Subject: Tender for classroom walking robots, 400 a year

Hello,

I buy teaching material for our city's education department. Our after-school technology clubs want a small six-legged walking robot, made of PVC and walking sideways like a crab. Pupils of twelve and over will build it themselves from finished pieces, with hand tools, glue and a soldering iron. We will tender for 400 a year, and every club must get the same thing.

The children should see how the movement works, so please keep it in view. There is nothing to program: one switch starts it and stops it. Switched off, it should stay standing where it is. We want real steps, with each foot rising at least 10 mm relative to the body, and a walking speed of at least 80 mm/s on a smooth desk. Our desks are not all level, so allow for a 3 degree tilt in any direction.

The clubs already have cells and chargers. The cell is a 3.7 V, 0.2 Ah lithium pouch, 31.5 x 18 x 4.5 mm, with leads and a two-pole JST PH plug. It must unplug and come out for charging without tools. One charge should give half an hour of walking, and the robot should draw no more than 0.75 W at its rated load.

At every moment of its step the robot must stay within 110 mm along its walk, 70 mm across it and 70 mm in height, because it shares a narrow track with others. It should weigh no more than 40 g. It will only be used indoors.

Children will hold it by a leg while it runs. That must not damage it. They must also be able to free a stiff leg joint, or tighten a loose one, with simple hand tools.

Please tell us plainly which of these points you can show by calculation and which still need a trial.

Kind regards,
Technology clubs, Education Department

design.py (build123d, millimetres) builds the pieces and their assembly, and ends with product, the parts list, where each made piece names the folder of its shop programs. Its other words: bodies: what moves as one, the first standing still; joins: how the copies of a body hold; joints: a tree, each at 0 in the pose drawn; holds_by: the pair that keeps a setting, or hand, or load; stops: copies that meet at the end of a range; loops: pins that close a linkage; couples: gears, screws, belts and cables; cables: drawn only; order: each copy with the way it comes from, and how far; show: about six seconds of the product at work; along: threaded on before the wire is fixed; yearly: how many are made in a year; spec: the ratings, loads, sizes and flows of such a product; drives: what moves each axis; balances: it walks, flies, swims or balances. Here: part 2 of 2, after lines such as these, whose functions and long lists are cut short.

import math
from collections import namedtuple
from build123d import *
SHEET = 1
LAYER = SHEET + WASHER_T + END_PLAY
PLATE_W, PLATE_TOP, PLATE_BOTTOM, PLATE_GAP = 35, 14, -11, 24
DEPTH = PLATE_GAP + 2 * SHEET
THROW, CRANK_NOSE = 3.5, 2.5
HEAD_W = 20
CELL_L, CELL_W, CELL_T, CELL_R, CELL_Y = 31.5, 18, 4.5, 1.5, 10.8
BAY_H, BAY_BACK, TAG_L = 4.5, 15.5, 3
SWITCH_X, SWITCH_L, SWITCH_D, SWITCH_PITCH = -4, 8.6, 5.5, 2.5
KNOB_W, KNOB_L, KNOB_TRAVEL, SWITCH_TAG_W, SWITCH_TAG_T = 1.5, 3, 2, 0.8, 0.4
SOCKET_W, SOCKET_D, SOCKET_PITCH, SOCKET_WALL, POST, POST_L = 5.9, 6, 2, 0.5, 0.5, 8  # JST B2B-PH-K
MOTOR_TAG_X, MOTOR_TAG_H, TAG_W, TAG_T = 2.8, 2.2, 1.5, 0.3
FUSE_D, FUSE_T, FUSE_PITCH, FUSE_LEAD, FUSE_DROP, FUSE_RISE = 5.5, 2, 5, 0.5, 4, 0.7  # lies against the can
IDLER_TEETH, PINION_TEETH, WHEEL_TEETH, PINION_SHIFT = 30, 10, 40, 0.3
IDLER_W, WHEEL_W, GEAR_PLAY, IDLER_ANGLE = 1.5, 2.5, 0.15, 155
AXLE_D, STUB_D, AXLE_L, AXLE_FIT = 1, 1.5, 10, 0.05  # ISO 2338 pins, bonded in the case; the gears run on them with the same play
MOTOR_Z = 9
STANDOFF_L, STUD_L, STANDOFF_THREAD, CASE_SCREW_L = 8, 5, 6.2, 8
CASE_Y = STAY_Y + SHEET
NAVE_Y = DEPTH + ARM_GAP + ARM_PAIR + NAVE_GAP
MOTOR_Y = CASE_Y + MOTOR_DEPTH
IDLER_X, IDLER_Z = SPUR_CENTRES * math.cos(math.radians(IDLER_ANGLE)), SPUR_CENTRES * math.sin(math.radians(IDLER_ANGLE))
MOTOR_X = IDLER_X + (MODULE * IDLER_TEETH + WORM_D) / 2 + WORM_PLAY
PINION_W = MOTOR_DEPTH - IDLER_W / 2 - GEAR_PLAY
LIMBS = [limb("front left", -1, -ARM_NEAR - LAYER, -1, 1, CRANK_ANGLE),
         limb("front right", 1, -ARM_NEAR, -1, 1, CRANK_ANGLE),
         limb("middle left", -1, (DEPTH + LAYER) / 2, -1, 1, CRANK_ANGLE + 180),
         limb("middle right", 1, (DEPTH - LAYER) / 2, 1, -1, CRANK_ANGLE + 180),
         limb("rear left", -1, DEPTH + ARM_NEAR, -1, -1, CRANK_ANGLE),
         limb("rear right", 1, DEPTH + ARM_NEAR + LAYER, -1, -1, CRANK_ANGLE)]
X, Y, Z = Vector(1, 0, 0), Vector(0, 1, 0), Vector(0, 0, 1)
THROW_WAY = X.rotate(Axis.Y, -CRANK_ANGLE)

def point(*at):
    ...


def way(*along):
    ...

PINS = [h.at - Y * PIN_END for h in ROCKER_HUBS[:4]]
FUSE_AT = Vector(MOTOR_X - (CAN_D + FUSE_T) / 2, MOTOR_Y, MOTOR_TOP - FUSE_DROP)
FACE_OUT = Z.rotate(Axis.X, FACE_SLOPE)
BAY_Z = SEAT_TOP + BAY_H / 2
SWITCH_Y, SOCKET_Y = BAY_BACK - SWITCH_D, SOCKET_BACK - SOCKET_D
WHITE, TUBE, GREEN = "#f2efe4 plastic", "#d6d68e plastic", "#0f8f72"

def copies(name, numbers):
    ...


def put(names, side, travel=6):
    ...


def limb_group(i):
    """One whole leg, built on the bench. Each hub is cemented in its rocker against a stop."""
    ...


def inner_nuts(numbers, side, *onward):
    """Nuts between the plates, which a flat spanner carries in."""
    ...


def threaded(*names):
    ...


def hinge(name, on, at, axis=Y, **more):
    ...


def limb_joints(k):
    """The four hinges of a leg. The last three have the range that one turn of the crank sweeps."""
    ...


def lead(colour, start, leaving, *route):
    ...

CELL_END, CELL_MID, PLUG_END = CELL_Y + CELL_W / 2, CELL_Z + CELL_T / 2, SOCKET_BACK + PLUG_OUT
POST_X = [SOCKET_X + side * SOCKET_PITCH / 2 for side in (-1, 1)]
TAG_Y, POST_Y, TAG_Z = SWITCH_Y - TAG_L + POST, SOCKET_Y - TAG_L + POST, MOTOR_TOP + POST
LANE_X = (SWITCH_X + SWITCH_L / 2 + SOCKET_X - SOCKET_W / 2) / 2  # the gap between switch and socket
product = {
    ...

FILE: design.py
    "joints": [
        hinge("crank", "frame", Y * DEPTH / 2),
        hinge("output wheel", "frame", Y * (CASE_Y + WHEEL_W / 2)),
        hinge("idler", "frame", Vector(IDLER_X, CASE_Y + PINION_W / 2, IDLER_Z)),
        hinge("rotor", "frame", Vector(MOTOR_X, MOTOR_Y, MOTOR_Z), Z),
        *(joint for k in LIMBS for joint in limb_joints(k)),
        {"name": "power", "type": "slide", "on": "frame", "moves": "knob", "at": point(SWITCH_X, BAY_BACK, BAY_Z), "axis": way(X), "range": [0, KNOB_TRAVEL], "holds_by": ["Knob-1", "Switch-1"]},
    ],
    "stops": [{"joint": "power", "at": end, "between": ["Knob-1", "Switch-1"]} for end in (0, KNOB_TRAVEL)],
    "loops": [{"between": ["output wheel", "crank"], "type": "slot", "at": point(THROW_WAY * THROW + Y * (NAVE_Y + SHEET)), "axis": way(Y), "along": way(THROW_WAY)},
              *(loop for k in LIMBS for loop in (
                  {"between": [f"{k.name} inner rocker", f"{k.name} arm"], "at": point(k.knuckle + k.to_rocker * LAYER), "axis": way(Y)},
                  {"between": [f"{k.name} leg", f"{k.name} outer rocker"], "at": point(k.top + k.to_leg * LAYER), "axis": way(Y)}))],
    "couples": [{"follows": "idler", "drive": "output wheel", "ratio": -WHEEL_TEETH / PINION_TEETH, "between": ["Idler-1", "Output wheel-1"]},
                {"follows": "rotor", "drive": "idler", "ratio": IDLER_TEETH, "between": ["Worm-1", "Idler-1"]}],
    "drives": [{"joint": "crank", "by": ["Motor can-1", "Motor shaft-1"], "rated": 0.012, "peak": 0.037, "speed": 800}],
    "balances": True,  # it walks, on a level floor: for nearly a third of each turn the two middle feet carry it alone
    # One rail: the cell gives 3.7 V through its protection board; the motor takes 0.1 A walking and 0.2 A at its rated torque. All leads are 28 AWG (1.4 A).
    # Cell plus, red lead, plug, socket, red link, switch, green lead, fuse, motor, green lead, socket, plug, black lead, cell minus. The switch is the only stop.
    # A stall draws 0.47 A and trips the fuse, which the can warms as well; it resets once the switch is off.
    # The green leads are poled so that the crank turns clockwise, seen from the front: the worm's thrust then draws the motor into its seat.
    "cables": [
        lead("red", (-11, CELL_END, CELL_MID), Y, (-9, 24.2, 25), (-3, 26.5, 26.5), (3, 28, 28), (8, 28.2, 29.5), (9.6, 25.5, 31.8), (8.6, 22.4, 33.5), (POST_X[1], PLUG_END, BAY_Z), -Y),
        lead("black", (-13.5, CELL_END, CELL_MID), Y, (-11, 25, 25), (-3, 27.7, 26.5), (3.5, 29.3, 28), (9, 29.2, 28.6), (10.4, 26, 29.8), (7.6, 23, 32.2), (POST_X[0], PLUG_END, BAY_Z), -Y),
        lead("red", (POST_X[1], SOCKET_Y - 1.2, BAY_Z), (-2, 0, 1), (LANE_X, SWITCH_Y - 0.7, 35.4), (SWITCH_X, SWITCH_Y - 1.2, BAY_Z), (-2, 0, -1)),
        lead(GREEN, (SWITCH_X + SWITCH_PITCH, TAG_Y, BAY_Z), X, (LANE_X - 0.6, 10.5, 32.6), (LANE_X - 0.5, 15, 32.1), (2.9, 19.6, 32.2), (4.5, 22.2, 31.3), (4.5, 24.2, 26), (0, 28, 22.5), (-5.5, 33.5, 22.8),
             FUSE_AT + Vector(0, -FUSE_PITCH / 2, FUSE_DROP - POST), (-1, 3, 0)),
        lead(GREEN, (POST_X[0], POST_Y, BAY_Z), -X, (LANE_X + 0.6, 12, 33.4), (LANE_X + 0.6, 16, 33.3), (3.1, 20.4, 33.3), (5.2, 23.4, 31.4), (5.6, 25.8, 26.5), (4.8, 29.5, 23.6), (4.4, 34.5, 24),
             (MOTOR_X + MOTOR_TAG_X, MOTOR_Y - TAG_W / 2, TAG_Z + POST), (-1, 3, 0)),
    ],
    "order": [
        *(limb_group(i) for i in range(len(LIMBS))),
        {"put": ["Crankshaft-1"]},
        *threaded("@middle right", "@middle left", "Crank collar-1", "Crank collar-2", "Front plate-1", "Rear plate-1"),
        put("Tie-1", -Z, travel=15), put("Bridge-1", Z, travel=20),
        put(copies("Frame screw", (1, 2, 3)), -Y), inner_nuts([1], Y, Z * 6, X * PLATE_W), inner_nuts([2, 3], Y, X * PLATE_W),
        put(copies("Frame screw", (4, 5)), Y), inner_nuts([4, 5], -Y, X * PLATE_W),
        put(copies("Standoff", (1, 2, 3)), Y), inner_nuts([6], -Y, Z * 6, X * PLATE_W), inner_nuts([7, 8], -Y, -Z * 15),
        *threaded("@front right", "@front left"), put("@rear left", Y, travel=15), put("@rear right", Y, travel=15),
        *(step for n in range(1, len(PINS) + 1) for step in (put(f"Pin-{n}", -Y, travel=50), put(f"Retainer-{2 * n - 1}", -Y), put(f"Retainer-{2 * n}", Y))),
        {"group": "head", "steps": [{"put": ["Sleeve-1"]}, {"put": ["Pad-1"], "path": [list(-Z), list(X * HEAD_W)]}, put(copies("Eye", (1, 2)), FACE_OUT)]},
        put("@head", Z),
        {"put": ["Stay-1"], "path": [list(Y * STUD_L), list(Z * 45)]}, put("Frame screw-6", Y),  # cement is wicked in under the seat once the screw is tight
        {"group": "motor", "steps": [{"put": ["Motor can-1", "Motor shaft-1", "Motor end-1", "Motor tag-1", "Motor tag-2"]}, put("Worm-1", -Z)]},
        {"group": "drive", "steps": [{"put": ["Gear case-1"]}, put(["Wheel axle-1", "Idler axle-1"], -Y, travel=AXLE_L), put("@motor", Z, travel=15),
                                     put("Capacitor-1", Z), put("Fuse-1", -X), put("Idler-1", -Y, travel=AXLE_L), put("Output wheel-1", -Y)]},
        put("@drive", Y, travel=10), put([*copies("Case screw", (1, 2)), "Frame screw-7"], Y, travel=10), put("Frame nut-9", -Y, travel=3),
        put(["Switch-1", "Knob-1"], Z), put(["Socket-1", *copies("Socket post", (1, 2))], Z), put("Cap-1", Z),
        put(["Cell-1", "Protection board-1", "End tape-1"], -X, travel=CELL_L), put("Plug-1", Y),
    ],
    "show": [{"move": {"power": KNOB_TRAVEL}, "seconds": 0.5}, {"move": {"crank": 1800}, "seconds": 5, "steady": True}, {"move": {"power": 0}, "seconds": 0.5}],
    "spec": {"grams": 34, "volts": 3.7, "watts": 0.75, "run_hours": 0.5},
}
